**Background**

We are a service company. Our crews inspect structures and survey crops, and we build our own field equipment. We need a battery-powered quadcopter drone that carries stabilised cameras. Today's usual set is a line-scanning hyperspectral camera (60 × 62 × 96 mm, plus a 52 mm lens), a thermal camera (45 mm cube, plus its lens) and a recorder (26 × 56 × 56 mm). Together they weigh 0.8 kg.

**Goals**

- Carry up to 1.2 kg of cameras.
- Hover for 27 minutes and land with a fifth of the charge left.
- Weigh 8 kg ready to fly.
- Give full thrust of at least 1.6 times the weight, for gusts.
- Point the cameras from 10° above the horizon to straight down, at 90° a second. Looking ahead, hold the horizon against 20° of bank. Looking straight down, no part of the aircraft may be in the picture.
- Keep rotor vibration out of the scan lines.
- Tag images with positions good to 50 mm.
- Let a crew exchange the whole camera unit by hand, without tools, in two minutes.

**Constraints**

- Forty aircraft a year, at a middle price. We repair them ourselves, so a damaged arm must be replaceable with hand tools.
- Use the packs that our crews own: 22.2 V, 10 Ah, 178 × 60 × 50 mm, 1.25 kg, EC5 plug.
- Cameras have a 1/4-20 UNC socket (ISO 1222) and a 4 mm locating pin 28 mm behind it, and run on 12 V.
- With rotors turning, fit a circle of 2.3 m. Taken down, every piece must fit a case 800 mm long inside.
- Land at 0.5 m/s on hard ground without a camera touching, whichever way it points.
- Work in dry weather, in full sun and field dust.
- The rotors must stop from a control on the aircraft and from the ground, even if the flight controller hangs.

## Design

**Lifting 8 kg for 27 minutes**

Two of the crews' packs hold 444 Wh. With a fifth kept back I have 355 Wh, so hover may take 355 / 0.45 = 790 W. At 8 kg each rotor lifts 19.6 N. A 28 inch propeller sweeps 0.397 m², and the ideal power is 19.6^1.5 / √(2 × 1.2 × 0.397) = 89 W, or 356 W for four. At just under half overall efficiency, plus some 40 W for cameras and electronics, I get 770 W. A 20 inch propeller would need 28/20 of the rotor power, about 1,060 W in all, and land after 20 minutes. A 32 inch one is 813 mm long and doesn't fit the case. 28 inch fits, and gives 27.7 minutes at 8 kg if that efficiency holds.

At 2,500 rpm and a thrust coefficient of 0.08, that propeller gives 42 N. This is the load case for everything from the hub to the body. It takes about 1.5 N m. A motor of 100 rpm/V makes 0.095 N m per ampere, so I limit the speed controllers to 16 A a phase. Torque falls with thrust, so hover needs 0.7 N m at 8 kg against 0.9 N m rated; at 9.6 kg it would need 0.84 N m, so the coils' heat must be measured.

I join the packs in series. In parallel, hover would draw 35 A instead of 17 A, and the 54 A peak would double, past what an XT60 plug carries. A 60 A fuse in the link between the packs carries that peak. Without it, a short would burn the leads until someone pulled a pack's plug. The thinnest leads in the rotors' feed, 16 AWG, stand (115 × 1.31)² = 22,700 A²s, and the fuse lets at most 20,000 through.

I buy the wound stator and magnet ring and build the housing around two 6802 bearings. A finished motor would save turning work, but this way the mount and vents suit the arm. The propeller's screws reach into the shaft's steel flange, so thrust doesn't hang on a press fit. The motor is open: air cools the coils, and the dry-weather limit allows it.

**Where the cameras go**

Under the belly is the obvious place. But the camera cage, rolled 25°, reaches about 126 mm above its axis and 96 mm below. Hung there it would need legs of over 220 mm, and the body would block the view upward. I put it in the nose instead, between two prongs, with its axis 132 mm above the ground. The body then stands only 90 mm high: 70 mm of leg and a 20 mm rubber buffer.

This decides the arms. Radial arms would run through the gimbal's towers, so the front pair stands at 57° to the cross axis and passes outside them. The rear pair stands at 53°.

The gimbal's outer axis is pitch, carried by a tower on each prong. Roll as the outer axis would keep the horizon level at every pitch, but the whole gimbal would then hang from one motor behind the cage's pitch sweep, over 70 mm from the centre of mass instead of 33 mm. The price of my order is that roll can't cancel the aircraft's bank when the cameras look straight down. It then squares the scan line to the track, and the bank is logged and taken out of the map.

**Arms that must not ring with the rotors**

The arms are 20 mm square drawn 6061 tube. The rear one has a 1.5 mm wall and a lever of 540 mm from the motor to its first bolt: 42 × 540 = 22.7 N m, or about 45 MPa at the drilled section. The front one, with a 1 mm wall and 437 mm, sees about 51 MPa. Trebled at a hole's edge, that is 153 MPa against a yield of 276 MPa; fatigue there must still be worked out. Stiffness sets the walls. Hover turns at about 30 Hz. With some 0.55 kg at the tip, the front arm rings near 22 Hz and the rear near 19 Hz. A 1.5 mm wall in front would bring it to 26 Hz, too close. The rotors pass these frequencies on spin-up, so each is balanced with its propeller.

Two 1.9 mm plates of 7075 clamp the arms, 20 mm apart. A rear arm's bolts are 45 mm apart, so the plates take its moment as a pair of forces of about 500 N. One 3.8 mm plate of the same weight would take it in bending: over a 60 mm strip, 22,680 / 144 = 157 MPa, and it would flex. Printed plugs keep the bolts from crushing the tubes. At the tip, a milled clamp has four posts that meet the motor plate, so the motor's screws squeeze solid metal.

Carbon plate and tube would be lighter. At a middle price and forty sets I take aluminium, with phenolic laminate for the lightly loaded gimbal plates. It adds to the mass, which misses its target, as the check shows.

**Holding the picture steady**

Two hollow-shaft motors of 0.3 N m (0.5 N m peak) drive pitch and roll directly. Gears would add play. With 1.2 kg of cameras about 2.1 kg swings; taken at a radius of 80 mm, reaching 90°/s in 0.1 s needs 0.21 N m. An offset of 15 mm would use up the whole rated torque, so balance matters. The cage slides on its hub for height, the cameras on slots for depth, and a brass weight trims sideways. Dowels in arc slots stop both axes just past their range. A 6800 bearing carries the far side, and the supply cable runs through its hollow pin.

Eight silicone balls carry the gimbal on two shoes. The shoes slide back until the front arms, a V in plan, centre and stop them. Two coned pins then drop into the lower plate, and four thumb screws and one plug finish the job.

**Wiring, making and servicing**

Phase wires run inside the arms, with a plug at each end. An arm comes off with two bolts and a plug that fingers reach through a window in the lower plate. One board shares out the current and makes 5 V and 12 V. It also gates the four motor signals. A latching button or the control receiver's switched output shuts that gate without the flight controller. The survey antenna sits on a mast above the cage.

On the body, a hand could reach the button only between running blades about 240 mm apart. So it sits at the end of a tail boom, 87 mm behind the sweep of the rear blades. The boom is a 12 mm square tube, 750 mm long, and rings near 21 Hz. One 80 mm shorter would still pass the blades, but would ring near 27 Hz, too close to the rotors in hover. Two screws and a plug free the boom for the case.

Forty sets pay for no moulds or dies. Plates are laser-cut or routed, round pieces turned, plugs printed in ASA, which stands the sun. The battery deck is one bent 5052 sheet with an end stop and a strap for each pack.

Motors and arms are built first. Controllers and board go on the lower plate, the arms are laid in and plugged, and the upper plate closes the bay. Legs, deck, boom and masts follow, then the balanced gimbal, the propellers and the packs.

**Check against the brief**

The carbon frame asked about below waits for your answer, and the model that follows doesn't have it.

- **Mass, 8 kg: missed.** I estimate 9.2 kg with the 0.8 kg set and 9.6 kg with the full payload. The 8 kg stays as the budget to work back to. Carbon centre plates and arms of the same size would save about 0.6 kg, at a higher price and with the arms' ringing to be worked out again. Do you want that, for 8.6 kg and about 25 minutes, or will you accept 9.2 kg and 23?
- **Hover, 27 minutes: missed.** Power grows with mass^1.5, which leaves about 23 minutes, or 21 with the full payload. 27 minutes needs about 8.1 kg, so more than the carbon must change.
- **Thrust, 1.6 times weight: met by calculation**, 168 / 94 = 1.8 at 9.6 kg.
- **Payload, 1.2 kg: to be tested.** The balls are rated for 2.4 kg in all, and a full set brings the gimbal close to that. Past it, firmer balls are needed.
- **Pointing: met in range**, 15° up to 100° down and 25° of roll; speed to be tested. Over 5° nose down, the view can't reach 10° up, so the tilt in wind must be worked out. Straight down, no part of the aircraft lies within 55° of either lens's axis. Looking ahead, blades can enter the thermal camera's view from about 10° to the side.
- **Vibration: to be tested.** I expect some higher frame modes near hover speed. They must be calculated and moved away from it first.
- **Image position and camera exchange: to be tested.** The survey antenna stands 155 mm to the side of the hyperspectral lens, and also behind and above it, so every tag must be corrected for all three offsets. The hyperspectral camera and the recorder can slide only 1 mm forward before they meet the cage's sill. The slots allow 5 mm, so the sill must be notched.
- **Circle, 2.3 m: met**, 2.05 m over the tips.
- **Case, 800 mm: met.** The tail boom with its button is 760 mm, the propeller 711 mm, a rear arm with its motor 641 mm.
- **Landing: met by calculation** on four feet. The buffers give about 5 mm and the balls at most 10 mm, and the cage clears the ground by 24 mm at the worst angle in its range, which leaves 9 mm. A landing on one foot is still to be calculated.
- **Packs and camera mounts: met.** Each 178 × 60 mm pack has a 179 × 81 mm wing and an EC5 socket. The tray takes the 1/4-20 screw and the pin 28 mm behind it, and the board gives 12 V.
- **Arm repair: met**, with hand tools.
- **Rotor stop: to be tested, on the aircraft and from the ground.** The rear blades sweep back to 474 + 356 = 830 mm from the middle, and the button lies at 917 mm, so a hand from behind stays out of the sweep. The nearest blade tip passes √(442² + 443²) − 356 = 270 mm from the button. Only pulling a pack's plug isolates the rotors' feed. The control receiver draws its 5 V through the flight controller, and needs its own feed unless that proves to survive a hang.
- **Sun and dust: to be tested**, since the motors have no seals.
- **Price: not costed.**

design.py (build123d, millimetres) builds the pieces and their assembly, and ends with product, the parts list, where each made piece names the folder of its shop programs. Its other words: bodies: what moves as one, the first standing still; joins: how the copies of a body hold; joints: a tree, each at 0 in the pose drawn; cables: drawn only; order: each copy with the way it comes from, and how far; show: about six seconds of the product at work; yearly: how many are made in a year; spec: the ratings, loads, sizes and flows of such a product; drives: what moves each axis; tools: tool points with their payload; balances: it walks, flies, swims or balances. Part 1 of 3:

FILE: design.py
"""Inspection quadcopter: four 28 inch rotors on square arms, a delta body of two plates, a two-axis gimbal in the nose."""

import math

from build123d import *

# The nose points to -y, and +x is the aircraft's left.

# Stock
PLATE, THICK = 2, 3
CENTRE_PLATE = 1.9
STOUT = 3.04
TUBE, TUBE_WALL, TUBE_R = 20, 1.5, 2
FRONT_WALL = 1  # the shorter front arms are thinner, so that all four ring at 22 Hz or less, a quarter under the rotors' 30 Hz in hover
SHEET, SHEET_R = 1.52, 2
CLEAR_M3, CLEAR_M4, CLOSE_M4, CLOSE_M5, SINK_M5 = 3.4, 4.5, 4.3, 5.3, 11.2  # the countersink takes ISO 10642 M5
PILOT_M3, PILOT_M4, PILOT_M5, PILOT_TAPPING = 2.5, 3.3, 4.2, 2.2
TAB, TAB_PLAY, RELIEF = 10, 0.2, 1
LEAD_IN = 0.3
SEAT_FIT, JOURNAL_FIT, DOWEL_FIT = 0.01, 0.006, 0.02  # bearing seats M7, journals k5, holes reamed under size for m6 dowels

# Heights
LEG, LEG_D, BUFFER, BUFFER_D = 70, 12, 20, 16
LEG_PLATE, LEG_PLATE_R, LEG_OFFSET = 4.76, (7, 11), 9  # a front leg stands on a plate under its arm's two bolts
FRONT_LEG = LEG - LEG_PLATE
M4_TAP, M4_DRILL, M5_TAP, M5_DRILL = 9, 12, 13, 16  # depths of blind holes
Z_BOTTOM = LEG + BUFFER
Z_BAY = Z_BOTTOM + CENTRE_PLATE
Z_ARM = Z_BAY + TUBE / 2
Z_LID = Z_BAY + TUBE
Z_TOP = Z_LID + CENTRE_PLATE
Z_DECK = Z_TOP + TUBE
TUBE_PLAY = 0.1
Z_MOTOR = Z_LID + TUBE_PLAY + STOUT

# Arms: distances run inward from the motor's axis
SPAN = 474
FRONT_ANGLE, REAR_ANGLE = 57, 53
FRONT_BOLTS, REAR_BOLTS = (437, 498), (540, 585)
ARM_TIP, ARM_ROOT, BOLT_HOLE = 21, 12, 4.2
GROMMET_AT, GROMMET_HOLE, GROMMET_WALL, GROMMET_LIP = 90, 12, 1.5, 1.2
PLUG_PLAY, PLUG_R, ROOT_PLUG, TIP_PLUG, TIP_CAP = 0.3, 1.5, 18, 40, 2
PLUG, FRONT_PLUG = (TUBE - 2 * wall - PLUG_PLAY for wall in (TUBE_WALL, FRONT_WALL))
WIRE_WAY, WIRE_WAY_H = 3.4, 10
PHASE_PLUG_AT, PHASE_PLUG, TIE_W, TIE_T = 58, (20, 13.4, 5.4), 2.5, 1  # MR30 plug in its socket, tied on the arm
CLAMP, CLAMP_POST, CLAMP_FLOOR, CLAMP_R, CLAMP_PLAY = 41, 10, 3, 5, 0.3
MOUNT_D, MOUNT_BORE, MOUNT_PCD = 54, 22, 43

# Motor: heights from the underside of its base
MOTOR_D, MOTOR_H = 87, 27
BASE_FOOT_D, BASE_CONE, BASE_DISH, BASE_D, BASE_H, SHOULDER_D = 50, 4, 6, 86, 17.5, 55
BASE_VENTS, BASE_VENT_R, BASE_VENT_W, BASE_VENT_ARC = 8, 34.5, 11, 16
HUB_VENT_R, HUB_VENT_W, HUB_VENT_ARC = 19.25, 8.5, 36
BEARING_ID, BEARING_OD, BEARING_W, LAND_D = 15, 24, 5, 21.5  # 6802
BEARING_Z = (2.5, 12.5)
SLOTS, STATOR_D, STATOR_ID, STATOR_Z, STATOR_H = 36, 81, 52, 9, 10
POLES, MAGNET_ID, MAGNET_OD = 42, 81.6, 84.6
RING_ID, RING_Z, RING_H, BOND = 84.7, 7.5, 14, 0.06
BELL_SKIRT, BELL_BORE, BELL_UNDER, BELL_RIM, BELL_FLAT_D = STATOR_Z + STATOR_H, 82, 22.5, 24.5, 34
BELL_VENTS, BELL_VENT_IN, BELL_VENT_OUT, BELL_SPOKE, BELL_VENT_CORNER = 6, 19, 37.5, 6, 4
COLLAR_D, FLANGE_D, FLANGE_Z, SPIGOT_D, SPIGOT_TOP, PRESS = 17, 28, 19, 10, 33, 0.03
PROP_FIT = 0.03  # the pilot above the bell slips into the propeller's 10 H7 bore
RETAINER_H, RETAINER_SINK, SHAFT_GAP, PRELOAD = 3.2, 8.96, 0.5, 0.03  # the countersink takes ISO 10642 M4
SPACER_BORE, SPACER_H = BEARING_ID + 0.1, BEARING_Z[1] - BEARING_Z[0] - BEARING_W - PRELOAD

# Propeller, 28 x 9.2 inch: radius, leading edge, chord, thickness, blade angle, height of the leading edge, roundness
PROP_HUB_D, PROP_HUB_H, PROP_PCD, WASHER_D, WASHER_H, WASHER_CHAMFER = 32, 9, 20, 28, 3, 0.8
BLADE = [(4, 14, 28, 8, 0, 0, 1), (12, 14, 28, 8, 0, 0, 1), (20, 14, 28, 8, 0, 0, 1), (28, 14, 28, 7.9, 0, 0, 1), (36, 14, 28, 7.6, 1, 0.5, 1), (50, 15, 31, 7, 9, 2.5, 0.7),
         (64, 17, 44, 6.6, 19, 3.5, 0.35), (80, 19, 58, 6.2, 22, 4, 0.1), (100, 21, 65, 5.8, 21, 4, 0), (125, 22, 66, 5.4, 18, 4, 0),
         (155, 22, 64, 5, 15, 4, 0), (190, 21, 59, 4.4, 12, 4, 0), (225, 20, 53, 3.8, 10, 4, 0), (260, 18, 45, 3.2, 9, 4, 0),
         (295, 16, 37, 2.6, 8, 4, 0), (322, 14, 30, 2.2, 7, 4.2, 0), (340, 12, 25, 1.9, 6, 4.5, 0), (350, 9, 19, 1.6, 6, 5, 0), (355.6, 3, 9, 1.2, 6, 5, 0)]
BLADE_ANGLES = (-40, -43, 34, 37)

# Centre plates: the left half of each outline as corners (x, y, radius)
TAIL_Y, TAIL_X, SIDE_X, PRONG_X = 200, 80, 252, 167
UPPER_OUTLINE = [(TAIL_X, TAIL_Y, 8), (SIDE_X, -65, 30), (SIDE_X, -128, 10), (236, -156, 6), (168, -52, 60), (120, -36, 30)]
LOWER_OUTLINE = [(TAIL_X, TAIL_Y, 8), (SIDE_X, -65, 30), (SIDE_X, -148, 10), (PRONG_X, -223, 6), (PRONG_X, -68, 8), (118, -36, 20)]  # both front edges lie behind the sweep of the cage
VENT_D, VENT_PITCH, VENT_COUNT, VENT_START, VENT_ROWS = 5.5, 12, 6, 85, (30, 40, 50)
VENT_SLOT, VENT_SLOT_IN, TIE_SLOT, TIE_ARC = (55, 128), 20, 3.5, (13, 32)
TIE_SLITS, TIE_SLIT = [(200, 1), (164, -38)], (10, 2)
INLETS = [(0, 65, 48, 50, 8), (0, 130, 60, 44, 8), (0, 178, 80, 20, 8), (78, 122, 40, 52, 8), (120, 74, 30, 34, 12), (62, -3, 50, 26, 12)]  # x, y, width, depth, radius; fingers reach the plugs through them
OUTLETS = [(56, 41, 42, 42, 12), (52, 128, 42, 34, 8)]  # cooling windows under the packs
LEGS, LEG_SPACER_D = [(68, 184)], 12  # a rear leg's bolt goes through both plates and a spacer
BAY_POSTS = [(62, 76), (31, -12)]
DECK_POSTS = [(24, 0), (24, 76), (24, 134)]
POST_D, POST_TAP, CAGE_POST = 5, 10, 35
LOOM_HOLE_Y, LOOM_HOLE_D, BODY_HOLE_D, PLUGS_Y = 50, 18, 22, 110
LINK_AT, LINK, LINK_HOLE = (220, -76), (14, 40, 10), (206, -26)  # the gimbal's connector, and the hole for its leads
REAR_MAST, FRONT_MAST = (0, 188), (135, -22)
FUSE_AT, FUSE = (0, 156), (44, 20, 14)  # in the link between the packs, behind the deck

# Electronics between the plates
ESC_X, ESC_Y, ESC, ESC_SCREWS = (44, 80), 43, (30, 66, 17), 44
RADIO_X, RADIO_Y, RADIO, AERIAL_Y, AERIAL_D = 14, 6, (24, 44, 11), -14, 7
BOARD_Y, BOARD, BOARD_SPACER = 128, (110, 68, 1.6), 4
BOARD_HOLES, BOARD_HOLE, BOARD_R, VOLTS = [(35, -29), (50, 29)], 4.2, 3, 44.4  # the holes take broaching standoffs
XT30, XT30_PINS, XT30_PLUG, XT30_NOSE = (10, 10.2, 5.2), (8, 5, 1.9), 12, 6  # length, width, height; pins: behind the mating face, apart, hole
XT60, XT60_PINS, XT60_PLUG, XT60_NOSE = (18.4, 15.6, 8.2), (16.4, 7.2, 2.7), 9, 8
MR30, MR30_NOSE = (10, *PHASE_PLUG[1:]), 6
NOSE_GRIP = 0.04  # a nose is this much larger than its mouth, for the spring of its contacts
BOARD_ESC, BOARD_SIGNAL, BOARD_BUTTON = (-16, -1), (-28, 11), 20  # sockets along each side edge: front rotor, rear rotor
BOARD_LOOM, BOARD_GIMBAL, SMALL_SOCKET = -20, 17, 2.2  # sockets along the front edge, beside the XT60; height of their contacts
MICRO_FIT_PEG, MICRO_FIT_PINS = (4.6, 3), (8.92, 3)  # the gimbal's socket, behind the edge: its peg and hole, its pins and their pitch
Z_BOARD = Z_BAY + BOARD_SPACER

# Battery deck: a flat ridge and two wings; a wing's sizes run down its slope
RIDGE, WING, CANT, RIDGE_R = 30, 81, 10, 3
DECK_FRONT, DECK_REAR = -37, 142
PACK, PACK_U, PACK_R, PAD = (60, 178, 50), 39, 3, (56, 164, 2)
STOP_H, STOP_WINDOW, STOP_WINDOW_Z, STOP_PAD, STOP_PAD_Z = 53, (36, 14), 34, 16, 15
STRAP_Y, STRAP_W, STRAP_T, STRAP_SLOT = 78, 20, 1.2, (3, 22)
DECK_WINDOWS, DECK_WINDOW = (-8, 40, 114), (36, 34)
BUMPERS, BUMPER_D = [(104, -20), (104, 48)], 16  # the wings squeeze them by 1, which keeps the packs from rocking at the rotors' speed
EC5, EC5_X, EC5_PIN, HOLDER, HOLDER_LEDGE, HOLDER_SCREWS = (10, 20, 24), 13, 5, (44, 28, 16), 7, 10
LEAD_WINDOW = (12, 26, 3)  # in the deck under each socket: the plug holder covers it, and its narrower slot holds the main leads off the metal edge
PILOT_Y, PILOT, PILOT_DAMPERS = 12, (39, 54, 15), (18, 36)  # the flight controller, between the packs
RTK_Y, RTK = 78, (30, 30, 24)

# Masts
MAST_D, MAST, SOCKET_D, SOCKET_NECK, SOCKET_H, SOCKET_BORE, SOCKET_DEPTH = 6, 119, 16, 9, 19, 6.1, 11
FRONT_MAST_L, SOCKET_CONE, SOCKET_FLOOR = 142, (2, 6), SOCKET_H - SOCKET_DEPTH
DISC_D, DISC_T, PUCK_D, PUCK_H, PATCH = 110, 0.91, 62, 13, (34, 34, 18)
PUCK_SEAM, PATCH_SEAM, SEAM = 2.5, 3, 0.6

# Tail boom: it holds the stop button behind the sweep of the rear blades, and is long enough to ring well under the rotors' 30 Hz
BOOM, BOOM_R, BOOM_L, BOOM_AT, BOOM_SCREWS = 12, 1.5, 750, (32, 157), (6, 37)  # the screws count from its root
BOOM_CAP, BOOM_SKIRT, BUTTON_BUSH = 16, 10, 7.2
BOOM_PLUG_AT, BOOM_PLUG, BUTTON_HOLE = (55, 151), (14, 8, 6), (80, 151)  # the button's connector, and the hole for its leads

# Soft mount
DAMPER_HOLE, DAMPER_D, DAMPER_LIP_D, DAMPER_LIP, DAMPER_H = 8, 15, 13, 2, 10
DAMPERS = [(209, -138), (209, -162), (182, -187), (182, -101)]
THUMBS, CLINCH_HOLE = [(176, -203), (200, -116)], 5.4
SHOE_PIN, SHOE_PIN_D, SHOE_PIN_TIP, SHOE_PIN_LAND, SHOE_PIN_CONE = (182, -144), 5.5, 1.5, 1.5, 3.5  # the cone finds its hole from 2 aside
RIVET_D, RIVET_HEAD = 3, (4.5, 0.9)
SHOE_GUIDE, SHOE_GUIDE_PLAY = (470, 440), 0.5  # between these places a shoe's edge lies along its front arm: the two arms are a V that centres and stops the gimbal
SHOE_OUTLINE = [(220, -134, 8), (220, -171, 8), (178, -212, 5), (168, -212, 4), (168, -90, 5)]
BASE_OUTLINE = [(122, -21, 20), (181, -60, 20), (195, -95, 10), (219, -129, 8), (219, -171, 8), (190, -198, 6), (168, -198, 5), (168, -68, 8), (118, -35, 20)]
BASE_NOTCH = (26, 28)  # under the pitch motor
Z_CRADLE = Z_BAY + SHEET + DAMPER_H

# Gimbal: heights and depths from the crossing of its axes
AXIS_Y, AXIS_Z = -144, Z_BOTTOM + 42  # at the centre of mass of all that swings
DRIVE_D, DRIVE_H, DRIVE_BORE, DRIVE_HOLES, CABLE_BORE = 52, 16, 8, (28, 10), 10
YOKE_X, YOKE_TAIL = 161, 15
DRIVE_X = YOKE_X + THICK
WALL_X = DRIVE_X + DRIVE_H
TOWER_GAP, TOWER_FOOT, TOWER_TOP, TOWER_X = 55, Z_CRADLE + CENTRE_PLATE - AXIS_Z, 47, 167
CHEEK_OUTLINE = [(TOWER_X, TOWER_FOOT, 1), (205, TOWER_FOOT, 1), (193, TOWER_TOP, 9), (TOWER_X, TOWER_TOP, 5)]
TOWER_POSTS, WALL_TABS, WALL_TOP = [(193, 13), (173, 41)], (-6, 22), 36
GRILLE_AT, GRILLE_LEAN, GRILLE_H, GRILLE_HOLE, GRILLE_PITCH = (189.5, 30), 10, 22, 4, 6.5
BAR, BAR_L, BAR_SCREWS, BAR_FOOT_SCREW, BAR_DOWEL = 8, 33, (17, 29), 23, 12  # from the bar's inner end
BAR_Y, BAR_Z = (TOWER_GAP - BAR) / 2, TOWER_FOOT + BAR / 2
PITCH_RANGE, ROLL_RANGE, OVERRUN, STOP_PIN_D, STOP_PIN = (-15, 100), 25, 2, 4, 16
IDLER_D, IDLER_H, IDLER_FLANGE, IDLER_COLLAR_D, IDLER_LAND_D, IDLER_BORE = 38, 10, 5, 12.6, 16.5, 6.5
IDLER_ID, IDLER_OD = 10, 19  # 6800
IDLER_PIN = DRIVE_H - IDLER_H + BEARING_W + 1
CAGE_X, CAGE_TOP, CAGE_BOTTOM, CAGE_FRONT = 149, 86, -54, -45
CAGE_OUTLINE = [(CAGE_X, CAGE_TOP, 44), (CAGE_X, 0, 60), (122, CAGE_BOTTOM, 30)]
CAGE_REAR = CAGE_FRONT + CAGE_POST + PLATE
CAGE_INSIDE = CAGE_REAR + CAGE_POST
CAGE_BACK = CAGE_INSIDE + STOUT
HUB_BACK = CAGE_BACK + STOUT
BEAM_Y = HUB_BACK + DRIVE_H + TUBE / 2
YOKE_OUTLINE = [(BEAM_Y + YOKE_TAIL, YOKE_TAIL, 10), (10, 46, 40), (-76, 46, 36), (-76, -42, 18), (10, -42, 40), (BEAM_Y + YOKE_TAIL, -YOKE_TAIL, 10)]
WINDOW_X, WINDOW_TOP, WINDOW_SILL = 107, 64, -40
SIDE_WINDOW = [(121, -16, 4), (140, 2, 6), (140, 53, 8), (121, 68, 4)]
FRAME_POSTS, BACK_POSTS = [(114, 74), (113, -38)], [(114, 44), (114, -20)]
ROOF_X, ROOF_Z, ROOF_TABS = 100, 80, (-80, 0, 80)
ROOF_SLOT, ROOF_VENTS, ROOF_HOLE, ROOF_PITCH = (90, 5), 76, 5, 8
TRAY_X, TRAY_Z, TRAY_TABS = 94, -48, (-72, 0, 72)
BACK_X, BACK_TOP, ROLL_STOP_R, ROLL_PIN_D, ROLL_PIN = 121, 54, 32, 6, 40
BACK_WINDOW, BACK_OPENING = [(46, -28, 10), (88, -32, 10), (104, -14, 8), (104, 30, 10), (46, 26, 10)], (46, 36)
HUB, HUB_R, HUB_NOTCH, HUB_SCREWS, CAGE_LIFT = (80, 82), 7, (40, 32), 30, (-2, 5)  # the cage slides down and up on the hub
BEAM_PLUG_L, BEAM_SCREW, BEAM_ACCESS, BEAM_TIES = 12, 4.5, 6, (-120, 120)
CAMERA_X, THERMAL_X, RECORDER_X, IMU_X = -20, 62, -73, 25
CAMERA_SCREW_Y, CAMERA_PIN_Y, CAMERA_SLIDE = -26, 2, (-5, 7)  # 1/4-20 UNC tripod screw and a 4 mm pin
TRIPOD_REACH, TRIPOD_SOCKET = 4.5, 5.5  # ISO 1222
CAMERA, THERMAL, RECORDER = (60, 62, 96), (45, 45, 45), (26, 56, 56)
CAMERA_FRONT, THERMAL_FRONT = -18, -8  # from the tripod screw
CAMERA_Z = TRAY_Z + THICK
CAMERA_PORT_AT, CAMERA_PORT, RECORDER_KEYS, RECORDER_BOARD = (-24, 24), (10, 4, 20), (46, 28), (3, 24, 30)
TRIM_AT, TRIM_SLIDE, TRIM_D, TRIM_H = (78, 42), (50, 96), 30, 16

BOTTOM = (Align.CENTER, Align.CENTER, Align.MIN)
TOP = (Align.CENTER, Align.CENTER, Align.MAX)
UP = (0, 0, 1)
FLIP = Rot(180, 0, 0)
ACROSS = Location(Plane.YZ)  # a plate whose thickness runs along +x
FACING = Location(Plane.XZ)  # a plate whose thickness runs toward the nose


def both(points):
    """Each point and its twin across x = 0."""
    return [(side * p[0], *p[1:]) for p in points for side in (-1, 1)]


def mirrored(half):
    return [*half, *[(-x, y, r) for x, y, r in reversed(half)]]


def rounded(corners):
    """A polygon of corners (x, y, radius)."""
    with BuildSketch() as outline:
        Polygon(*[corner[:2] for corner in corners], align=None)
        for x, y, radius in corners:
            fillet(outline.vertices().sort_by_distance((x, y, 0))[0], radius)
    return outline.sketch


def turned(profile):
    """The half section (radius, z) of a round piece."""
    with BuildSketch(Plane.XZ) as section:
        Polygon(*profile, align=None)
    return section.sketch


def arc_slot(radius, start, sweep, width):
    """A slot along an arc about the origin."""
    with BuildSketch() as slot:
        with BuildLine():
            middle = CenterArc((0, 0), radius, start, sweep)
        SlotArc(middle, width)
    return slot.sketch


def holes(points, d):
    with Locations(*points):
        Circle(d / 2, mode=Mode.SUBTRACT)


def tabs(places, length):
    """Tabs on an edge, each (x, y, the angle it points to), with reliefs at their roots for the cutter."""
    with Locations(*[Location((x, y), angle) for x, y, angle in places]):
        Rectangle(length, TAB, align=(Align.MIN, Align.CENTER))
        with Locations((0, TAB / 2 + RELIEF), (0, -TAB / 2 - RELIEF)):
            Circle(RELIEF, mode=Mode.SUBTRACT)


def tab_slots(points, thickness, angle=0):
    with Locations(*points):
        SlotCenterToCenter(TAB - 3 * TAB_PLAY, thickness + TAB_PLAY, rotation=angle, mode=Mode.SUBTRACT)


def blind_hole(d, depth, pilot, pilot_depth):
    """The half section of a tapped hole that rises from z = 0 and ends in the drill's point."""
    return turned([(0, 0), (d / 2, 0), (d / 2, depth), (pilot / 2, depth), (pilot / 2, pilot_depth), (0, pilot_depth + 0.3 * pilot)])


# Rotors 1 to 4: front right, rear left, front left, rear right. An arm's x runs inward from its motor.
ROTORS = [(-1, -1), (1, 1), (1, -1), (-1, 1)]
ARMS = [Location((sx * SPAN, sy * SPAN, 0), -sy * (90 + sx * (90 - (FRONT_ANGLE if sy < 0 else REAR_ANGLE)))) for sx, sy in ROTORS]
MOTORS = [arm * Pos(0, 0, Z_MOTOR) for arm in ARMS]
BELLS = [Location((sx * SPAN, sy * SPAN, Z_MOTOR), angle) for (sx, sy), angle in zip(ROTORS, BLADE_ANGLES)]
BOLTS = [arm * Pos(along, 0, 0) for arm, (sx, sy) in zip(ARMS, ROTORS) for along in (FRONT_BOLTS if sy < 0 else REAR_BOLTS)]
BOLT_POINTS = [(bolt.position.X, bolt.position.Y) for bolt in BOLTS]
MOUNT_POINTS = [(MOUNT_PCD / 2 * math.cos(a), MOUNT_PCD / 2 * math.sin(a)) for a in map(math.radians, range(45, 360, 90))]
PROP_POINTS = [(PROP_PCD / 2 * math.cos(a), PROP_PCD / 2 * math.sin(a)) for a in map(math.radians, range(45, 360, 90))]
DRIVE_POINTS = both([(DRIVE_HOLES[0] / 2, side * DRIVE_HOLES[1] / 2) for side in (-1, 1)])
ESC_POINTS = both([(x, ESC_Y + side * ESC_SCREWS / 2) for x in ESC_X for side in (-1, 1)])
BOARD_POINTS = both([(x, BOARD_Y + y) for x, y in BOARD_HOLES])
BAR_POINTS = both([(TOWER_X + BAR_FOOT_SCREW, AXIS_Y + side * BAR_Y) for side in (-1, 1)])
CHEEK_POINTS = [*TOWER_POSTS, *[(TOWER_X + x, BAR_Z) for x in BAR_SCREWS]]
HUB_POINTS = both([(HUB_SCREWS, side * HUB_SCREWS) for side in (-1, 1)])
LEG_POINTS = both([((FRONT_BOLTS[1] - FRONT_BOLTS[0]) / 2, 0)])
GUIDE_POINTS = [tuple((ARMS[2] * Pos(along, TUBE / 2 + SHOE_GUIDE_PLAY)).position)[:2] for along in SHOE_GUIDE]
# Sockets on the power board: the middle of each mating face, with x pointing out
ROTOR_SOCKETS = [Location((sx * BOARD[0] / 2, BOARD_ESC[sy > 0]), 90 - sx * 90) for sx, sy in ROTORS]
MAIN_SOCKET = Location((0, -BOARD[1] / 2), -90)
PILOT_POINTS = both([(PILOT_DAMPERS[0], side * PILOT_DAMPERS[1]) for side in (-1, 1)])
HOLDER_POINTS = [(0, side * HOLDER_SCREWS) for side in (-1, 1)]
BEAM_POINTS = [(side * BEAM_SCREW, side * BEAM_SCREW) for side in (-1, 1)]
BOOM_POINTS = [(BOOM_AT[0], BOOM_AT[1] + y) for y in BOOM_SCREWS]
WING_AT = Pos(RIDGE, 0, -RIDGE_R) * Rot(0, CANT, 0) * Pos(0, 0, RIDGE_R)


# ---------------------------------------------------------------- body

def vent_field():
    """Rows of holes and a long slot beside each rear edge, outboard of the speed controllers."""
    with BuildSketch() as field:
        with Locations(Location((TAIL_X, TAIL_Y), -FRONT_ANGLE)):
            with Locations(*[(VENT_START + k * VENT_PITCH, -row) for row in VENT_ROWS for k in range(VENT_COUNT)]):
                Circle(VENT_D / 2)
            with Locations((sum(VENT_SLOT) / 2, -VENT_SLOT_IN)):
                SlotCenterToCenter(VENT_SLOT[1] - VENT_SLOT[0], TIE_SLOT)
        with Locations(BOLT_POINTS[2]):
            add(arc_slot(REAR_BOLTS[1] - REAR_BOLTS[0], 180 + REAR_ANGLE + TIE_ARC[0], TIE_ARC[1], TIE_SLOT))
        mirror(about=Plane.YZ)
    return field.sketch


def windows(openings):
    """Each opening (x, y, width, depth, radius) and its twin across x = 0."""
    for x, y, width, depth, radius in openings:
        with Locations(*(both([(x, y)]) if x else [(x, y)])):
            RectangleRounded(width, depth, radius, mode=Mode.SUBTRACT)


def make_upper_plate():
    with BuildPart() as plate:
        with BuildSketch():
            add(rounded(mirrored(UPPER_OUTLINE)))
            add(vent_field(), mode=Mode.SUBTRACT)
            holes(BOLT_POINTS, BOLT_HOLE)
            holes(both(BAY_POSTS) + both(DECK_POSTS) + BOOM_POINTS, CLEAR_M3)
            holes([REAR_MAST, FRONT_MAST], CLEAR_M4)
            holes(both(LEGS), CLOSE_M5)
            holes([LINK_HOLE, BUTTON_HOLE], GROMMET_HOLE)
            with Locations(*both(TIE_SLITS)):
                SlotOverall(*TIE_SLIT, mode=Mode.SUBTRACT)
            holes([(0, LOOM_HOLE_Y)], BODY_HOLE_D)
            with Locations((0, PLUGS_Y)):
                RectangleRounded(42, 26, 6, mode=Mode.SUBTRACT)
            windows(OUTLETS)
        extrude(amount=CENTRE_PLATE, dir=UP)
    return plate.part


def make_lower_plate():
    with BuildPart() as plate:
        with BuildSketch():
            add(rounded(mirrored(LOWER_OUTLINE)))
            holes(BOLT_POINTS, BOLT_HOLE)
            holes(both(BAY_POSTS) + ESC_POINTS + BOARD_POINTS, CLEAR_M3)
            holes(both(THUMBS), CLEAR_M4)
            holes(both(LEGS), CLOSE_M5)
            holes(both([SHOE_PIN]), SHOE_PIN_D + 0.2)
            holes(both(DAMPERS), DAMPER_LIP_D + 1)
            holes(both([(RADIO_X, RADIO_Y + AERIAL_Y)]), AERIAL_D + 2)
            windows(INLETS)
        extrude(amount=CENTRE_PLATE, dir=UP)
    return plate.part


def post(length):
    """M4 at the foot for the buffer's stud, M5 at the top."""
    with BuildPart() as leg:
        Cylinder(LEG_D / 2, length, align=BOTTOM)
        chamfer(leg.edges().filter_by(GeomType.CIRCLE), LEAD_IN)
        revolve(blind_hole(4, M4_TAP, PILOT_M4, M4_DRILL), Axis.Z, mode=Mode.SUBTRACT)
        revolve(Pos(0, 0, length) * FLIP * blind_hole(5, M5_TAP, PILOT_M5, M5_DRILL), Axis.Z, mode=Mode.SUBTRACT)
    return leg.part


def make_leg():
    return post(LEG)


def make_front_leg():
    return post(FRONT_LEG)


def leg_plate_outline():
    (half, _), (end, middle) = LEG_POINTS[1], LEG_PLATE_R
    with BuildSketch() as outline:
        add(rounded(mirrored([(half + end, -end, end - 1), (half + end, end - 1, end - 1), (middle, LEG_OFFSET + middle, middle)])))
    return outline.sketch


def make_leg_plate():
    """Leads a front leg's load into the arm's tube and, by the arm's bolts, into both centre plates."""
    with BuildPart() as plate:
        extrude(leg_plate_outline(), LEG_PLATE, dir=UP)
        with Locations(*LEG_POINTS):
            Hole(BOLT_HOLE / 2)
        with Locations((0, LEG_OFFSET, LEG_PLATE)):
            CounterSinkHole(CLOSE_M5 / 2, SINK_M5 / 2, counter_sink_angle=90)
    return plate.part


# ---------------------------------------------------------------- arms

def tube_section(wall):
    with BuildSketch(Plane.YZ) as section:
        RectangleRounded(TUBE, TUBE, TUBE_R)
        RectangleRounded(TUBE - 2 * wall, TUBE - 2 * wall, TUBE_R - wall, mode=Mode.SUBTRACT)
    return section.sketch


def arm_tube(bolts, wall):
    with BuildPart() as arm:
        extrude(Pos(-ARM_TIP, 0, 0) * tube_section(wall), ARM_TIP + bolts[1] + ARM_ROOT, dir=(1, 0, 0))
        with Locations(*[(along, 0) for along in bolts]):
            Cylinder(BOLT_HOLE / 2, TUBE, mode=Mode.SUBTRACT)
        with Locations((GROMMET_AT, 0)):
            Cylinder(GROMMET_HOLE / 2, TUBE, align=BOTTOM, mode=Mode.SUBTRACT)
        Cylinder(CLEAR_M3 / 2, TUBE, align=TOP, mode=Mode.SUBTRACT)
    return arm.part


def make_front_arm():
    return arm_tube(FRONT_BOLTS, FRONT_WALL)


def make_rear_arm():
    return arm_tube(REAR_BOLTS, TUBE_WALL)


def crush_plug(size):
    """Keeps an arm bolt from crushing the tube. It slides in along the phase wires, which lie in an open groove at its side."""
    with BuildPart() as plug:
        with BuildSketch(Plane.YZ):
            RectangleRounded(size, size, PLUG_R)
            with Locations((size / 2, 0), (-size / 2, 0)):
                RectangleRounded(2 * WIRE_WAY, WIRE_WAY_H, 1, mode=Mode.SUBTRACT)
        extrude(amount=ROOT_PLUG / 2, both=True)
        Cylinder(CLEAR_M4 / 2, size, mode=Mode.SUBTRACT)
    return plug.part


def end_plug(size):
    with BuildPart() as plug:
        with BuildSketch(Plane.YZ.offset(-ARM_TIP)):
            RectangleRounded(TUBE, TUBE, TUBE_R)
        extrude(amount=-TIP_CAP)
        with BuildSketch(Plane.YZ.offset(-ARM_TIP)):
            RectangleRounded(size, size, PLUG_R)
        extrude(amount=TIP_PLUG)
        chamfer(plug.faces().sort_by(Axis.X)[-1].edges(), 0.8)
        Cylinder(PILOT_TAPPING / 2, size, mode=Mode.SUBTRACT)
    return plug.part


def make_root_plug():
    return crush_plug(PLUG)


def make_front_root_plug():
    return crush_plug(FRONT_PLUG)


def make_tip_plug():
    return end_plug(PLUG)


def make_front_tip_plug():
    return end_plug(FRONT_PLUG)


def make_motor_plate():
    with BuildPart() as plate:
        with BuildSketch():
            Circle(MOUNT_D / 2)
            holes([(0, 0)], MOUNT_BORE)
            holes(MOUNT_POINTS, CLEAR_M4)
        extrude(amount=STOUT)
    return plate.part


def make_motor_clamp():
    """A cradle, bonded and cross-screwed under the tube. Its four posts bear on the motor plate, so the motor's screws (2 N m) clamp solid metal and not the tube."""
    with BuildPart() as clamp:
        with BuildSketch():
            RectangleRounded(CLAMP, CLAMP, CLAMP_R)
            holes(MOUNT_POINTS, CLOSE_M4)
            holes([(0, 0)], CLEAR_M3)
        extrude(amount=CLAMP_FLOOR + TUBE + TUBE_PLAY)
        with BuildSketch(Plane.XY.offset(CLAMP_FLOOR)):
            Rectangle(CLAMP, TUBE + CLAMP_PLAY)
            Rectangle(CLAMP - 2 * CLAMP_POST, CLAMP)
        extrude(amount=TUBE + TUBE_PLAY, mode=Mode.SUBTRACT)
    return clamp.part


# ---------------------------------------------------------------- motors

def base_vent():
    return arc_slot(BASE_VENT_R, -BASE_VENT_ARC / 2, BASE_VENT_ARC, BASE_VENT_W)


def hub_vent():
    return arc_slot(HUB_VENT_R, -HUB_VENT_ARC / 2, HUB_VENT_ARC, HUB_VENT_W)


def make_motor_base():
    seat, land, hub = (BEARING_OD - SEAT_FIT) / 2, LAND_D / 2, (STATOR_ID - BOND) / 2
    with BuildPart() as base:
        revolve(turned([(seat + LEAD_IN, 0), (BASE_FOOT_D / 2, 0), (BASE_D / 2, BASE_CONE), (BASE_D / 2, BASE_DISH), (SHOULDER_D / 2, BASE_DISH),
                        (SHOULDER_D / 2, STATOR_Z), (hub, STATOR_Z), (hub, BASE_H - 0.5), (hub - 0.5, BASE_H), (seat + LEAD_IN, BASE_H), (seat, BASE_H - LEAD_IN),
                        (seat, BEARING_Z[1]), (land, BEARING_Z[1]), (land, BEARING_Z[0] + BEARING_W), (seat, BEARING_Z[0] + BEARING_W), (seat, LEAD_IN)]), Axis.Z)
        with BuildSketch():
            with PolarLocations(0, BASE_VENTS):
                add(base_vent())
            with PolarLocations(0, len(MOUNT_POINTS)):
                add(hub_vent())
            with Locations(*MOUNT_POINTS):
                Circle(4 / 2)
        extrude(amount=BASE_H, dir=UP, mode=Mode.SUBTRACT)
    return base.part


def make_flux_ring():
    with BuildPart() as ring:
        Cylinder(MOTOR_D / 2, RING_H, align=BOTTOM)
        Hole(RING_ID / 2)
    return ring.part


def bell_vent():
    """The opening between two spokes."""
    with BuildSketch() as vent:
        Circle(BELL_VENT_OUT)
        Circle(BELL_VENT_IN, mode=Mode.SUBTRACT)
        half = math.pi / BELL_VENTS
        apex = BELL_SPOKE / 2 / math.sin(half)
        Polygon((apex, 0), (apex + MOTOR_D, -MOTOR_D * math.tan(half)), (apex + MOTOR_D, MOTOR_D * math.tan(half)), align=None, mode=Mode.INTERSECT)
        fillet([v for v in vent.vertices() if abs(v.Y) > 1], BELL_VENT_CORNER)
    return vent.sketch


def make_motor_bell():
    skirt, bore, rim = (RING_ID - BOND) / 2, SPIGOT_D / 2, RING_Z + RING_H
    with BuildPart() as bell:
        revolve(turned([(bore + LEAD_IN, BELL_UNDER), (BELL_BORE / 2, BELL_UNDER), (BELL_BORE / 2, BELL_SKIRT), (skirt - LEAD_IN, BELL_SKIRT), (skirt, BELL_SKIRT + LEAD_IN),
                        (skirt, rim), (MOTOR_D / 2, rim), (MOTOR_D / 2, BELL_RIM - 1), (MOTOR_D / 2 - 1, BELL_RIM), (BELL_FLAT_D / 2, MOTOR_H),
                        (bore, MOTOR_H), (bore, BELL_UNDER + LEAD_IN)]), Axis.Z)
        with BuildSketch():
            with PolarLocations(0, BELL_VENTS):
                add(bell_vent())
            with Locations(*PROP_POINTS):
                Circle(CLEAR_M3 / 2)
        extrude(amount=MOTOR_H, dir=UP, mode=Mode.SUBTRACT)
    return bell.part


def make_motor_shaft():
    """The propeller's screws go into its flange, so the thrust does not hang on the press fit."""
    journal, spigot, foot, seat = (BEARING_ID + JOURNAL_FIT) / 2, (SPIGOT_D + PRESS) / 2, BEARING_Z[0] + SHAFT_GAP, BEARING_Z[1] + BEARING_W
    pilot = (SPIGOT_D - PROP_FIT) / 2
    with BuildPart() as shaft:
        revolve(turned([(0, foot), (journal - 0.5, foot), (journal, foot + 0.5), (journal, seat), (COLLAR_D / 2, seat), (COLLAR_D / 2, FLANGE_Z),
                        (FLANGE_D / 2, FLANGE_Z), (FLANGE_D / 2, BELL_UNDER), (spigot, BELL_UNDER), (spigot, MOTOR_H - LEAD_IN), (pilot, MOTOR_H - LEAD_IN),
                        (pilot, SPIGOT_TOP - 0.5), (pilot - 0.5, SPIGOT_TOP), (0, SPIGOT_TOP)]), Axis.Z)
        revolve(Pos(0, 0, foot) * blind_hole(4, M4_TAP, PILOT_M4, M4_DRILL), Axis.Z, mode=Mode.SUBTRACT)
        with Locations(*[(x, y, FLANGE_Z) for x, y in PROP_POINTS]):
            Cylinder(3 / 2, BELL_UNDER - FLANGE_Z, align=BOTTOM, mode=Mode.SUBTRACT)
    return shaft.part


def make_shaft_retainer():
    """Clamps both inner rings and their spacer against the shaft's collar, and takes the thrust."""
    with BuildPart() as retainer:
        revolve(turned([(RETAINER_SINK / 2, 0), (COLLAR_D / 2, 0), (COLLAR_D / 2, RETAINER_H), (CLEAR_M4 / 2, RETAINER_H), (CLEAR_M4 / 2, (RETAINER_SINK - CLEAR_M4) / 2)]), Axis.Z)
    return retainer.part


def make_bearing_spacer():
    """Keeps the screw's pull off the balls. It is a little shorter than the land between the outer rings, which takes up their play."""
    with BuildPart() as spacer:
        Cylinder(COLLAR_D / 2, SPACER_H, align=BOTTOM)
        Hole(SPACER_BORE / 2)
    return spacer.part


def make_propeller_washer():
    with BuildPart() as washer:
        Cylinder(WASHER_D / 2, WASHER_H, align=BOTTOM)
        chamfer(washer.edges().filter_by(GeomType.CIRCLE).sort_by(Axis.Z)[-1], WASHER_CHAMFER)
        Hole(SPIGOT_D / 2)
        with Locations(*PROP_POINTS):
            Hole(CLEAR_M3 / 2)
    return washer.part


def make_stator():
    """Bought: the lamination stack with a coil on each tooth."""
    with BuildPart() as stator:
        with BuildSketch():
            Circle(STATOR_D / 2)
            Circle(STATOR_D / 2 - 1.2, mode=Mode.SUBTRACT)
            with PolarLocations(STATOR_D / 2, SLOTS, start_angle=180 / SLOTS):
                Rectangle(4, 1.6, mode=Mode.SUBTRACT)
            Circle(STATOR_ID / 2 + 3.5)
            Circle(STATOR_ID / 2, mode=Mode.SUBTRACT)
            with PolarLocations((STATOR_ID + STATOR_D) / 4, SLOTS):
                Rectangle(13, 2.4)
        extrude(amount=STATOR_H)
        with BuildSketch(*[Plane.YZ.rotated((0, 0, k * 360 / SLOTS)).offset(STATOR_ID / 2 + 4.2) for k in range(SLOTS)]):
            with Locations((0, STATOR_H / 2)):
                SlotOverall(STATOR_H + 4, 4.8, rotation=90)
        extrude(amount=8.6)
    return stator.part


def make_magnet_ring():
    """Bought with the stator: sintered magnets on a thin carrier."""
    with BuildPart() as ring:
        with BuildSketch():
            Circle(MAGNET_OD / 2)
            Circle(MAGNET_ID / 2, mode=Mode.SUBTRACT)
            with PolarLocations(MAGNET_ID / 2, POLES):
                Rectangle(2, 1.2, mode=Mode.SUBTRACT)
        extrude(amount=STATOR_H)
    return ring.part


def aerofoil(radius, lead, chord, thickness, angle, height, roundness):
    """A blade's section, from a rounded bar at the root to a cambered wing."""
    points, pitch = [], math.radians(angle)
    for k in range(17):
        t = k * math.pi / 8
        s, c = math.sin(t), math.cos(t)
        along = (1 - c) / 2
        wing = thickness / 2 * s * (0.86 + 0.5 * c) + 0.16 * chord * along * (1 - along)
        across = roundness * thickness / 2 * math.copysign(abs(round(s, 6)) ** 0.5, s) + (1 - roundness) * wing
        y, z = -along * chord, across
        points.append((radius, lead + y * math.cos(pitch) - z * math.sin(pitch), PROP_HUB_H / 2 + height + y * math.sin(pitch) + z * math.cos(pitch)))
    return Wire([Edge.make_spline([Vector(p) for p in side], parameters=list(range(9))) for side in (points[:9], points[8:])])


def propeller(hand):
    """Bought: one piece of carbon, with a 10 H7 bore and four M3 holes on a 20 mm circle."""
    blade = Solid.make_loft([aerofoil(*row) for row in BLADE])
    if hand < 0:
        blade = blade.mirror(Plane.XZ)
    with BuildPart() as prop:
        Cylinder(PROP_HUB_D / 2, PROP_HUB_H, align=BOTTOM, rotation=(0, 0, 90))
        with PolarLocations(0, 2):
            add(blade)
        Hole(SPIGOT_D / 2)
        with Locations(*PROP_POINTS):
            Hole(CLEAR_M3 / 2)
    return prop.part


# ---------------------------------------------------------------- deck

def wing_sketch():
    """A wing of the deck, with x running down its slope."""
    with BuildSketch() as wing:
        with Locations((0, DECK_FRONT)):
            outline = Rectangle(WING, DECK_REAR - DECK_FRONT, align=(Align.MIN, Align.MIN))
        fillet(outline.vertices().group_by(Axis.X)[-1], 5)
        with Locations(*[(PACK_U + side * (PACK[0] + STRAP_SLOT[0]) / 2, STRAP_Y) for side in (-1, 1)]):
            RectangleRounded(*STRAP_SLOT, 0.8, mode=Mode.SUBTRACT)
        with Locations(*[(PACK_U, y) for y in DECK_WINDOWS]):
            RectangleRounded(*DECK_WINDOW, 6, mode=Mode.SUBTRACT)
    return wing.sketch


def stop_sketch():
    """A pack's end stop above its bend, with y the height over the wing's underside."""
    with BuildSketch() as stop:
        with Locations((0, SHEET + SHEET_R)):
            outline = Rectangle(PACK[0], STOP_H - SHEET - SHEET_R, align=(Align.CENTER, Align.MIN))
        fillet(outline.vertices().group_by(Axis.Y)[-1], 4)
        with Locations((0, STOP_WINDOW_Z)):
            SlotOverall(*STOP_WINDOW, mode=Mode.SUBTRACT)
    return stop.sketch


def make_battery_deck():
    """A ridge with two sloping wings and an end stop for each pack."""
    depth, middle = DECK_REAR - DECK_FRONT, (DECK_REAR + DECK_FRONT) / 2
    with BuildPart() as wing:
        extrude(wing_sketch(), SHEET, dir=UP)
        with BuildSketch(Plane.XZ.offset(-DECK_FRONT)):
            with Locations((PACK_U, SHEET / 2)):
                Rectangle(PACK[0], SHEET)
        revolve(axis=Axis((0, DECK_FRONT, SHEET + SHEET_R), (-1, 0, 0)), revolution_arc=90)
        with BuildSketch(Plane.XZ.offset(SHEET_R - DECK_FRONT)):
            with Locations((PACK_U, 0)):
                add(stop_sketch())
        extrude(amount=SHEET)
    with BuildPart() as deck:
        with Locations((RIDGE / 2, middle)):
            Box(RIDGE, depth, SHEET, align=BOTTOM)
        revolve(deck.faces().sort_by(Axis.X)[-1], Axis((RIDGE, 0, -RIDGE_R), (0, 1, 0)), CANT)
        add(WING_AT * wing.part)
        mirror(about=Plane.YZ)
        with BuildSketch():
            add(ridge_holes())
        extrude(amount=SHEET, mode=Mode.SUBTRACT)
    return deck.part


def ridge_holes():
    with BuildSketch() as pattern:
        with Locations(*both(DECK_POSTS), *[(x, PLUGS_Y + y) for x, y in HOLDER_POINTS]):
            Circle(CLEAR_M3 / 2)
        with Locations(*[(x, PILOT_Y + y) for x, y in PILOT_POINTS]):
            Circle(DAMPER_HOLE / 2)
        with Locations((0, LOOM_HOLE_Y)):
            Circle(LOOM_HOLE_D / 2)
        with Locations(*both([(EC5_X, PLUGS_Y)])):
            RectangleRounded(*LEAD_WINDOW)
    return pattern.sketch


def rubber_pad(length):
    with BuildPart() as pad:
        with BuildSketch():
            RectangleRounded(PAD[0], length, 5)
        extrude(amount=PAD[2])
    return pad.part


def make_grip_pad():
    return rubber_pad(PAD[1])


def make_stop_pad():
    return rubber_pad(STOP_PAD)  # keeps a pack's soft end off the metal of its stop


def make_plug_holder():
    """Holds the aircraft's two EC5 sockets upright."""
    with BuildPart() as holder:
        with BuildSketch():
            RectangleRounded(HOLDER[0], HOLDER[1], 3)
            with Locations(*both([(EC5_X, 0)])):
                SlotCenterToCenter(2 * EC5_PIN, 7, rotation=90, mode=Mode.SUBTRACT)
            holes(HOLDER_POINTS, PILOT_TAPPING)
        extrude(amount=HOLDER[2])
        with BuildSketch(Plane.XY.offset(HOLDER_LEDGE)):
            with Locations(*both([(EC5_X, 0)])):
                RectangleRounded(EC5[0] + 0.3, EC5[1] + 0.3, 3)
        extrude(amount=HOLDER[2], mode=Mode.SUBTRACT)
    return holder.part


def make_controller_plate():
    with BuildPart() as plate:
        with BuildSketch():
            RectangleRounded(2 * PILOT_DAMPERS[0] + 16, 2 * PILOT_DAMPERS[1] + 16, 7)
            with Locations((0, PILOT_DAMPERS[1] + 8), (0, -PILOT_DAMPERS[1] - 8)):
                RectangleRounded(20, 30, 5, mode=Mode.SUBTRACT)
            with Locations(*both([(PILOT_DAMPERS[0] + 8, 0)])):  # a waist, for a key to reach the deck's screws
                RectangleRounded(12, 44, 4, mode=Mode.SUBTRACT)
            holes(PILOT_POINTS, DAMPER_HOLE)
        extrude(amount=THICK)
    return plate.part


def pin_points(socket, pins):
    """Where a socket's two pins go through the board: the one on its right, looking out, comes first."""
    return [tuple((socket * Pos(-pins[0], side * pins[1] / 2)).position)[:2] for side in (-1, 1)]


def make_power_board():
    with BuildPart() as board:
        with BuildSketch():
            RectangleRounded(BOARD[0], BOARD[1], BOARD_R)
            holes(both(BOARD_HOLES), BOARD_HOLE)
            holes(pin_points(MAIN_SOCKET, XT60_PINS), XT60_PINS[2])
            holes([point for socket in ROTOR_SOCKETS for point in pin_points(socket, XT30_PINS)], XT30_PINS[2])
            holes([(BOARD_GIMBAL, MICRO_FIT_PEG[0] - BOARD[1] / 2)], MICRO_FIT_PEG[1])
        extrude(amount=BOARD[2])
    return board.part


# ---------------------------------------------------------------- masts

def mast(length):
    with BuildPart() as rod:
        Cylinder(MAST_D / 2, length, align=BOTTOM)
    return rod.part


def make_rear_mast():
    return mast(MAST)


def make_front_mast():
    return mast(FRONT_MAST_L)


def make_mast_socket():
    with BuildPart() as socket:
        revolve(turned([(4 / 2, 0), (SOCKET_D / 2, 0), (SOCKET_D / 2, SOCKET_CONE[0]), (SOCKET_NECK / 2, SOCKET_CONE[1]), (SOCKET_NECK / 2, SOCKET_H - 0.5),
                        (SOCKET_NECK / 2 - 0.5, SOCKET_H), (SOCKET_BORE / 2, SOCKET_H), (SOCKET_BORE / 2, SOCKET_FLOOR), (4 / 2, SOCKET_FLOOR)]), Axis.Z)
    return socket.part


def make_tail_boom():
    """Its screws pass through the upper wall and clamp the lower one, so they can't crush the tube."""
    inside = BOOM - 2 * FRONT_WALL
    with BuildPart() as boom:
        with BuildSketch(Plane.XZ):
            RectangleRounded(BOOM, BOOM, BOOM_R)
            RectangleRounded(inside, inside, BOOM_R - FRONT_WALL, mode=Mode.SUBTRACT)
        extrude(amount=BOOM_L, dir=(0, 1, 0))
        with Locations(*[(0, y) for y in BOOM_SCREWS]):
            Cylinder(CLEAR_M3 / 2, BOOM, align=TOP, mode=Mode.SUBTRACT)
            Cylinder(BEAM_ACCESS / 2, BOOM, align=BOTTOM, mode=Mode.SUBTRACT)
    return boom.part


def make_boom_strip():
    """Bonded under the upper plate, with the threads for the boom's screws."""
    with BuildPart() as strip:
        with BuildSketch():
            with Locations((0, sum(BOOM_SCREWS) / 2)):
                RectangleRounded(BOOM, BOOM_SCREWS[1] - BOOM_SCREWS[0] + BOOM, 2)
            holes([(0, y) for y in BOOM_SCREWS], 3)
        extrude(amount=LEG_PLATE)
    return strip.part


def make_boom_cap():
    """Holds the button in the boom's end; z = 0 is its outer face."""
    with BuildPart() as cap:
        with BuildSketch():
            RectangleRounded(BOOM_CAP, BOOM_CAP, 2)
            holes([(0, 0)], BUTTON_BUSH)
        extrude(amount=-CENTRE_PLATE)
        with BuildSketch(Plane.XY.offset(-CENTRE_PLATE)):
            RectangleRounded(BOOM_CAP, BOOM_CAP, 2)
            RectangleRounded(BOOM + 2 * TUBE_PLAY, BOOM + 2 * TUBE_PLAY, BOOM_R, mode=Mode.SUBTRACT)
        extrude(amount=-BOOM_SKIRT)
    return cap.part


def make_ground_plane():
    with BuildPart() as disc:
        Cylinder(DISC_D / 2, DISC_T, align=BOTTOM)
        Hole(CLEAR_M4 / 2)
    return disc.part


# ---------------------------------------------------------------- gimbal

def make_gimbal_shoe(clinch_hole=CLINCH_HOLE):
    with BuildPart() as shoe:
        with BuildSketch():
            add(rounded([*SHOE_OUTLINE, *[(x, y, 4) for x, y in GUIDE_POINTS]]))
            holes(DAMPERS, DAMPER_HOLE)
            holes(THUMBS, clinch_hole)
            holes([SHOE_PIN], RIVET_D + 0.1)
        extrude(amount=SHEET, dir=UP)
    return shoe.part


def make_shoe_pin(riveted=True):
    """A coned pin under z = 0, riveted into the shoe."""
    shank, head = RIVET_D / 2, RIVET_HEAD[0] / 2
    top = SHEET + RIVET_HEAD[1] * (1 if riveted else (head / shank) ** 2)
    tail = [(shank, SHEET), (head, SHEET), (head, top)] if riveted else [(shank, top)]
    with BuildPart() as pin:
        revolve(turned([(0, -SHOE_PIN_LAND - SHOE_PIN_CONE), (SHOE_PIN_TIP / 2, -SHOE_PIN_LAND - SHOE_PIN_CONE), (SHOE_PIN_D / 2, -SHOE_PIN_LAND), (SHOE_PIN_D / 2, 0),
                        (shank, 0), *tail, (0, top)]), Axis.Z)
    return pin.part


def make_gimbal_base():
    """Its cross bar lies between the centre plates, behind the sweep of the cage."""
    with BuildPart() as base:
        with BuildSketch():
            add(rounded(mirrored(BASE_OUTLINE)))
            holes(both(DAMPERS), DAMPER_HOLE)
            holes(BAR_POINTS, CLEAR_M3)
            with Locations(*both([(TOWER_X + 1, AXIS_Y)])):
                RectangleRounded(*BASE_NOTCH, 4, mode=Mode.SUBTRACT)
        extrude(amount=CENTRE_PLATE, dir=UP)
    return base.part


def make_tower_cheek():
    with BuildPart() as cheek:
        with BuildSketch():
            add(rounded(CHEEK_OUTLINE))
            holes(CHEEK_POINTS, CLEAR_M3)
            tab_slots([(WALL_X + THICK / 2, z) for z in WALL_TABS], THICK, 90)
            tab_slots([GRILLE_AT], PLATE, 90 + GRILLE_LEAN)
        extrude(amount=PLATE, dir=UP)
    return cheek.part


def make_tower_wall():
    with BuildPart() as wall:
        with BuildSketch():
            with Locations((0, TOWER_FOOT + BAR)):
                Rectangle(TOWER_GAP, WALL_TOP - TOWER_FOOT - BAR, align=(Align.CENTER, Align.MIN))
            tabs([(side * TOWER_GAP / 2, z, 90 - side * 90) for z in WALL_TABS for side in (-1, 1)], PLATE)
            holes(DRIVE_POINTS, CLEAR_M3)
            holes([(0, 0)], CABLE_BORE)
        extrude(amount=THICK)
    return wall.part


def make_tower_grille():
    with BuildPart() as grille:
        with BuildSketch():
            Rectangle(TOWER_GAP, GRILLE_H)
            tabs([(side * TOWER_GAP / 2, 0, 90 - side * 90) for side in (-1, 1)], PLATE)
            with GridLocations(GRILLE_PITCH, GRILLE_PITCH, 7, 3):
                Circle(GRILLE_HOLE / 2, mode=Mode.SUBTRACT)
        extrude(amount=PLATE)
    return grille.part


def make_corner_bar():
    """Ties a tower's cheek to the gimbal base. The front one of each tower carries the pitch stop in its end."""
    dowel = STOP_PIN_D - DOWEL_FIT
    with BuildPart() as bar:
        Box(BAR_L, BAR, BAR, align=(Align.MIN, Align.CENTER, Align.CENTER))
        with Locations(*[(x, 0) for x in BAR_SCREWS]):
            Cylinder(3 / 2, BAR, rotation=(90, 0, 0), mode=Mode.SUBTRACT)
        with Locations((BAR_FOOT_SCREW, 0)):
            Cylinder(3 / 2, BAR, mode=Mode.SUBTRACT)
        revolve(Rot(0, 90, 0) * turned([(0, 0), (dowel / 2, 0), (dowel / 2, BAR_DOWEL), (0, BAR_DOWEL + 0.3 * dowel)]), Axis.X, mode=Mode.SUBTRACT)
    return bar.part


def make_yoke_arm():
    stop = math.degrees(math.atan2(BAR_Z, -BAR_Y))
    with BuildPart() as arm:
        with BuildSketch():
            add(rounded(YOKE_OUTLINE))
            holes(DRIVE_POINTS + [(BEAM_Y + y, z) for y, z in BEAM_POINTS], CLEAR_M3)
            holes([(0, 0)], CABLE_BORE)
            add(arc_slot(math.hypot(BAR_Y, BAR_Z), stop - PITCH_RANGE[1] - OVERRUN, PITCH_RANGE[1] - PITCH_RANGE[0] + 2 * OVERRUN, STOP_PIN_D + 1), mode=Mode.SUBTRACT)
        extrude(amount=THICK, dir=UP)
    return arm.part


def make_yoke_beam():
    """The roll motor is screwed to its front wall from inside, through holes in the rear wall."""
    with BuildPart() as beam:
        extrude(tube_section(TUBE_WALL), YOKE_X, both=True)
        with BuildSketch(Plane.XZ):
            Circle(DRIVE_BORE / 2)
            with Locations(*DRIVE_POINTS):
                Circle(CLEAR_M3 / 2)
            with Locations((ROLL_STOP_R, 0)):
                Circle((ROLL_PIN_D - DOWEL_FIT) / 2)
        extrude(amount=TUBE, both=True, mode=Mode.SUBTRACT)
        with BuildSketch(Plane.XZ):
            with Locations(*DRIVE_POINTS):
                Circle(BEAM_ACCESS / 2)
        extrude(amount=-TUBE, mode=Mode.SUBTRACT)
    return beam.part


def make_beam_plug():
    with BuildPart() as plug:
        with BuildSketch():
            RectangleRounded(PLUG, PLUG, PLUG_R)
            holes(BEAM_POINTS, 3)
        extrude(amount=BEAM_PLUG_L)
    return plug.part

def make_idler_housing():
    seat, floor = (IDLER_OD - SEAT_FIT) / 2, IDLER_H - BEARING_W
    with BuildPart() as housing:
        revolve(turned([(IDLER_LAND_D / 2, 0), (IDLER_D / 2, 0), (IDLER_D / 2, IDLER_H - 0.5), (IDLER_D / 2 - 0.5, IDLER_H), (seat + LEAD_IN, IDLER_H),
                        (seat, IDLER_H - LEAD_IN), (seat, floor), (IDLER_LAND_D / 2, floor)]), Axis.Z)
        with Locations(*DRIVE_POINTS):
            Hole(3 / 2)
    return housing.part


def make_idler_pin():
    """Hollow, for the gimbal's cable."""
    journal, collar = (IDLER_ID + JOURNAL_FIT) / 2, DRIVE_H - IDLER_H
    with BuildPart() as pin:
        revolve(turned([(IDLER_BORE / 2, 0), (IDLER_D / 2, 0), (IDLER_D / 2, IDLER_FLANGE), (IDLER_COLLAR_D / 2, IDLER_FLANGE), (IDLER_COLLAR_D / 2, collar), (journal, collar),
                        (journal, IDLER_PIN - 0.5), (journal - 0.5, IDLER_PIN), (IDLER_BORE / 2, IDLER_PIN)]), Axis.Z)
        with Locations(*DRIVE_POINTS):
            Hole(3 / 2)
    return pin.part


def cage_frame(sill):
    """The outline and openings that both frames of the cage share."""
    with BuildSketch() as frame:
        add(rounded(mirrored(CAGE_OUTLINE)))
        add(rounded(mirrored([(WINDOW_X, WINDOW_TOP, 16), (WINDOW_X, sill, 10)])), mode=Mode.SUBTRACT)
        add(rounded(SIDE_WINDOW), mode=Mode.SUBTRACT)
        add(rounded([(-x, z, r) for x, z, r in SIDE_WINDOW]), mode=Mode.SUBTRACT)
        with Locations((0, WINDOW_TOP + 8)):
            with GridLocations(40, 0, 5, 1):
                SlotOverall(30, 6, mode=Mode.SUBTRACT)
        holes(both(FRAME_POSTS), CLEAR_M3)
        tab_slots([(x, ROOF_Z + PLATE / 2) for x in ROOF_TABS], PLATE)
    return frame.sketch


def make_front_frame():
    with BuildPart() as frame:
        with BuildSketch():
            add(cage_frame(WINDOW_SILL))
            tab_slots([(x, TRAY_Z + THICK / 2) for x in TRAY_TABS], THICK)
        extrude(amount=PLATE, dir=UP)
    return frame.part


def make_rear_frame():
    with BuildPart() as frame:
        with BuildSketch():
            add(cage_frame(TRAY_Z))
            holes(both(BACK_POSTS), CLEAR_M3)
        extrude(amount=PLATE, dir=UP)
    return frame.part


def make_roll_hub():
    """Screwed to the roll motor. The cage is clamped in its upright slots, at the height where it balances."""
    with BuildPart() as hub:
        with BuildSketch():
            with Locations((0, sum(CAGE_LIFT) / 2)):
                RectangleRounded(*HUB, HUB_R)
                with GridLocations(0, HUB[1], 1, 2):
                    RectangleRounded(*HUB_NOTCH, 12, mode=Mode.SUBTRACT)
                with Locations(*HUB_POINTS):
                    SlotCenterToCenter(CAGE_LIFT[1] - CAGE_LIFT[0], CLOSE_M4, rotation=90, mode=Mode.SUBTRACT)
            holes(DRIVE_POINTS, CLEAR_M3)
            holes([(0, 0)], CABLE_BORE)
            add(arc_slot(ROLL_STOP_R, -ROLL_RANGE - OVERRUN, 2 * (ROLL_RANGE + OVERRUN), ROLL_PIN_D + 1), mode=Mode.SUBTRACT)
        extrude(amount=STOUT, dir=UP)
    return hub.part


def make_cage_back(clinch_hole=CLINCH_HOLE):
    with BuildPart() as back:
        with BuildSketch():
            add(rounded(mirrored([(BACK_X, BACK_TOP, 8), (BACK_X, -28, 10), (TRAY_X, CAGE_BOTTOM, 10)])))
            holes(both(BACK_POSTS), CLEAR_M3)
            holes(HUB_POINTS, clinch_hole)
            RectangleRounded(*BACK_OPENING, 8, mode=Mode.SUBTRACT)
            add(rounded(BACK_WINDOW), mode=Mode.SUBTRACT)
            add(rounded([(-x, z, r) for x, z, r in BACK_WINDOW]), mode=Mode.SUBTRACT)
            tab_slots([(x, TRAY_Z + THICK / 2) for x in TRAY_TABS], THICK)
            with Locations(*both([(sum(TRIM_SLIDE) / 2, TRIM_AT[1])])):
                SlotCenterToCenter(TRIM_SLIDE[1] - TRIM_SLIDE[0], CLEAR_M4, mode=Mode.SUBTRACT)
        extrude(amount=STOUT, dir=UP)
    return back.part


def make_trim_weight():
    """Slides across the cage's back, in the slot on either side, and balances a set of cameras from left to right."""
    with BuildPart() as weight:
        Cylinder(TRIM_D / 2, TRIM_H, align=BOTTOM)
        chamfer(weight.edges().filter_by(GeomType.CIRCLE).sort_by(Axis.Z)[0], 0.5)
        revolve(blind_hole(4, M4_TAP, PILOT_M4, M4_DRILL), Axis.Z, mode=Mode.SUBTRACT)
    return weight.part


def make_cage_roof():
    with BuildPart() as roof:
        with BuildSketch():
            Rectangle(2 * ROOF_X, CAGE_POST)
            tabs([(x, side * CAGE_POST / 2, side * 90) for x in ROOF_TABS for side in (-1, 1)], PLATE)
            SlotOverall(*ROOF_SLOT, mode=Mode.SUBTRACT)
            with Locations(*both([(ROOF_VENTS, 0)])):
                with GridLocations(ROOF_PITCH, ROOF_PITCH, 5, 3):
                    Circle(ROOF_HOLE / 2, mode=Mode.SUBTRACT)
        extrude(amount=PLATE)
    return roof.part


def make_camera_tray():
    """Slotted, so that each camera slides until the cage balances from front to back."""
    front, rear = CAGE_FRONT, CAGE_INSIDE
    with BuildPart() as tray:
        with BuildSketch():
            with Locations((0, (front + rear) / 2)):
                Rectangle(2 * TRAY_X, rear - front)
            tabs([(x, front, -90) for x in TRAY_TABS], PLATE)
            tabs([(x, rear, 90) for x in TRAY_TABS], THICK)
            for y, width in ((CAMERA_SCREW_Y, 6.8), (CAMERA_PIN_Y, 4.2)):
                with Locations(*[(x, y + sum(CAMERA_SLIDE) / 2) for x in (CAMERA_X, THERMAL_X, RECORDER_X)]):
                    SlotCenterToCenter(CAMERA_SLIDE[1] - CAMERA_SLIDE[0], width, rotation=90, mode=Mode.SUBTRACT)
        extrude(amount=THICK)
    return tray.part
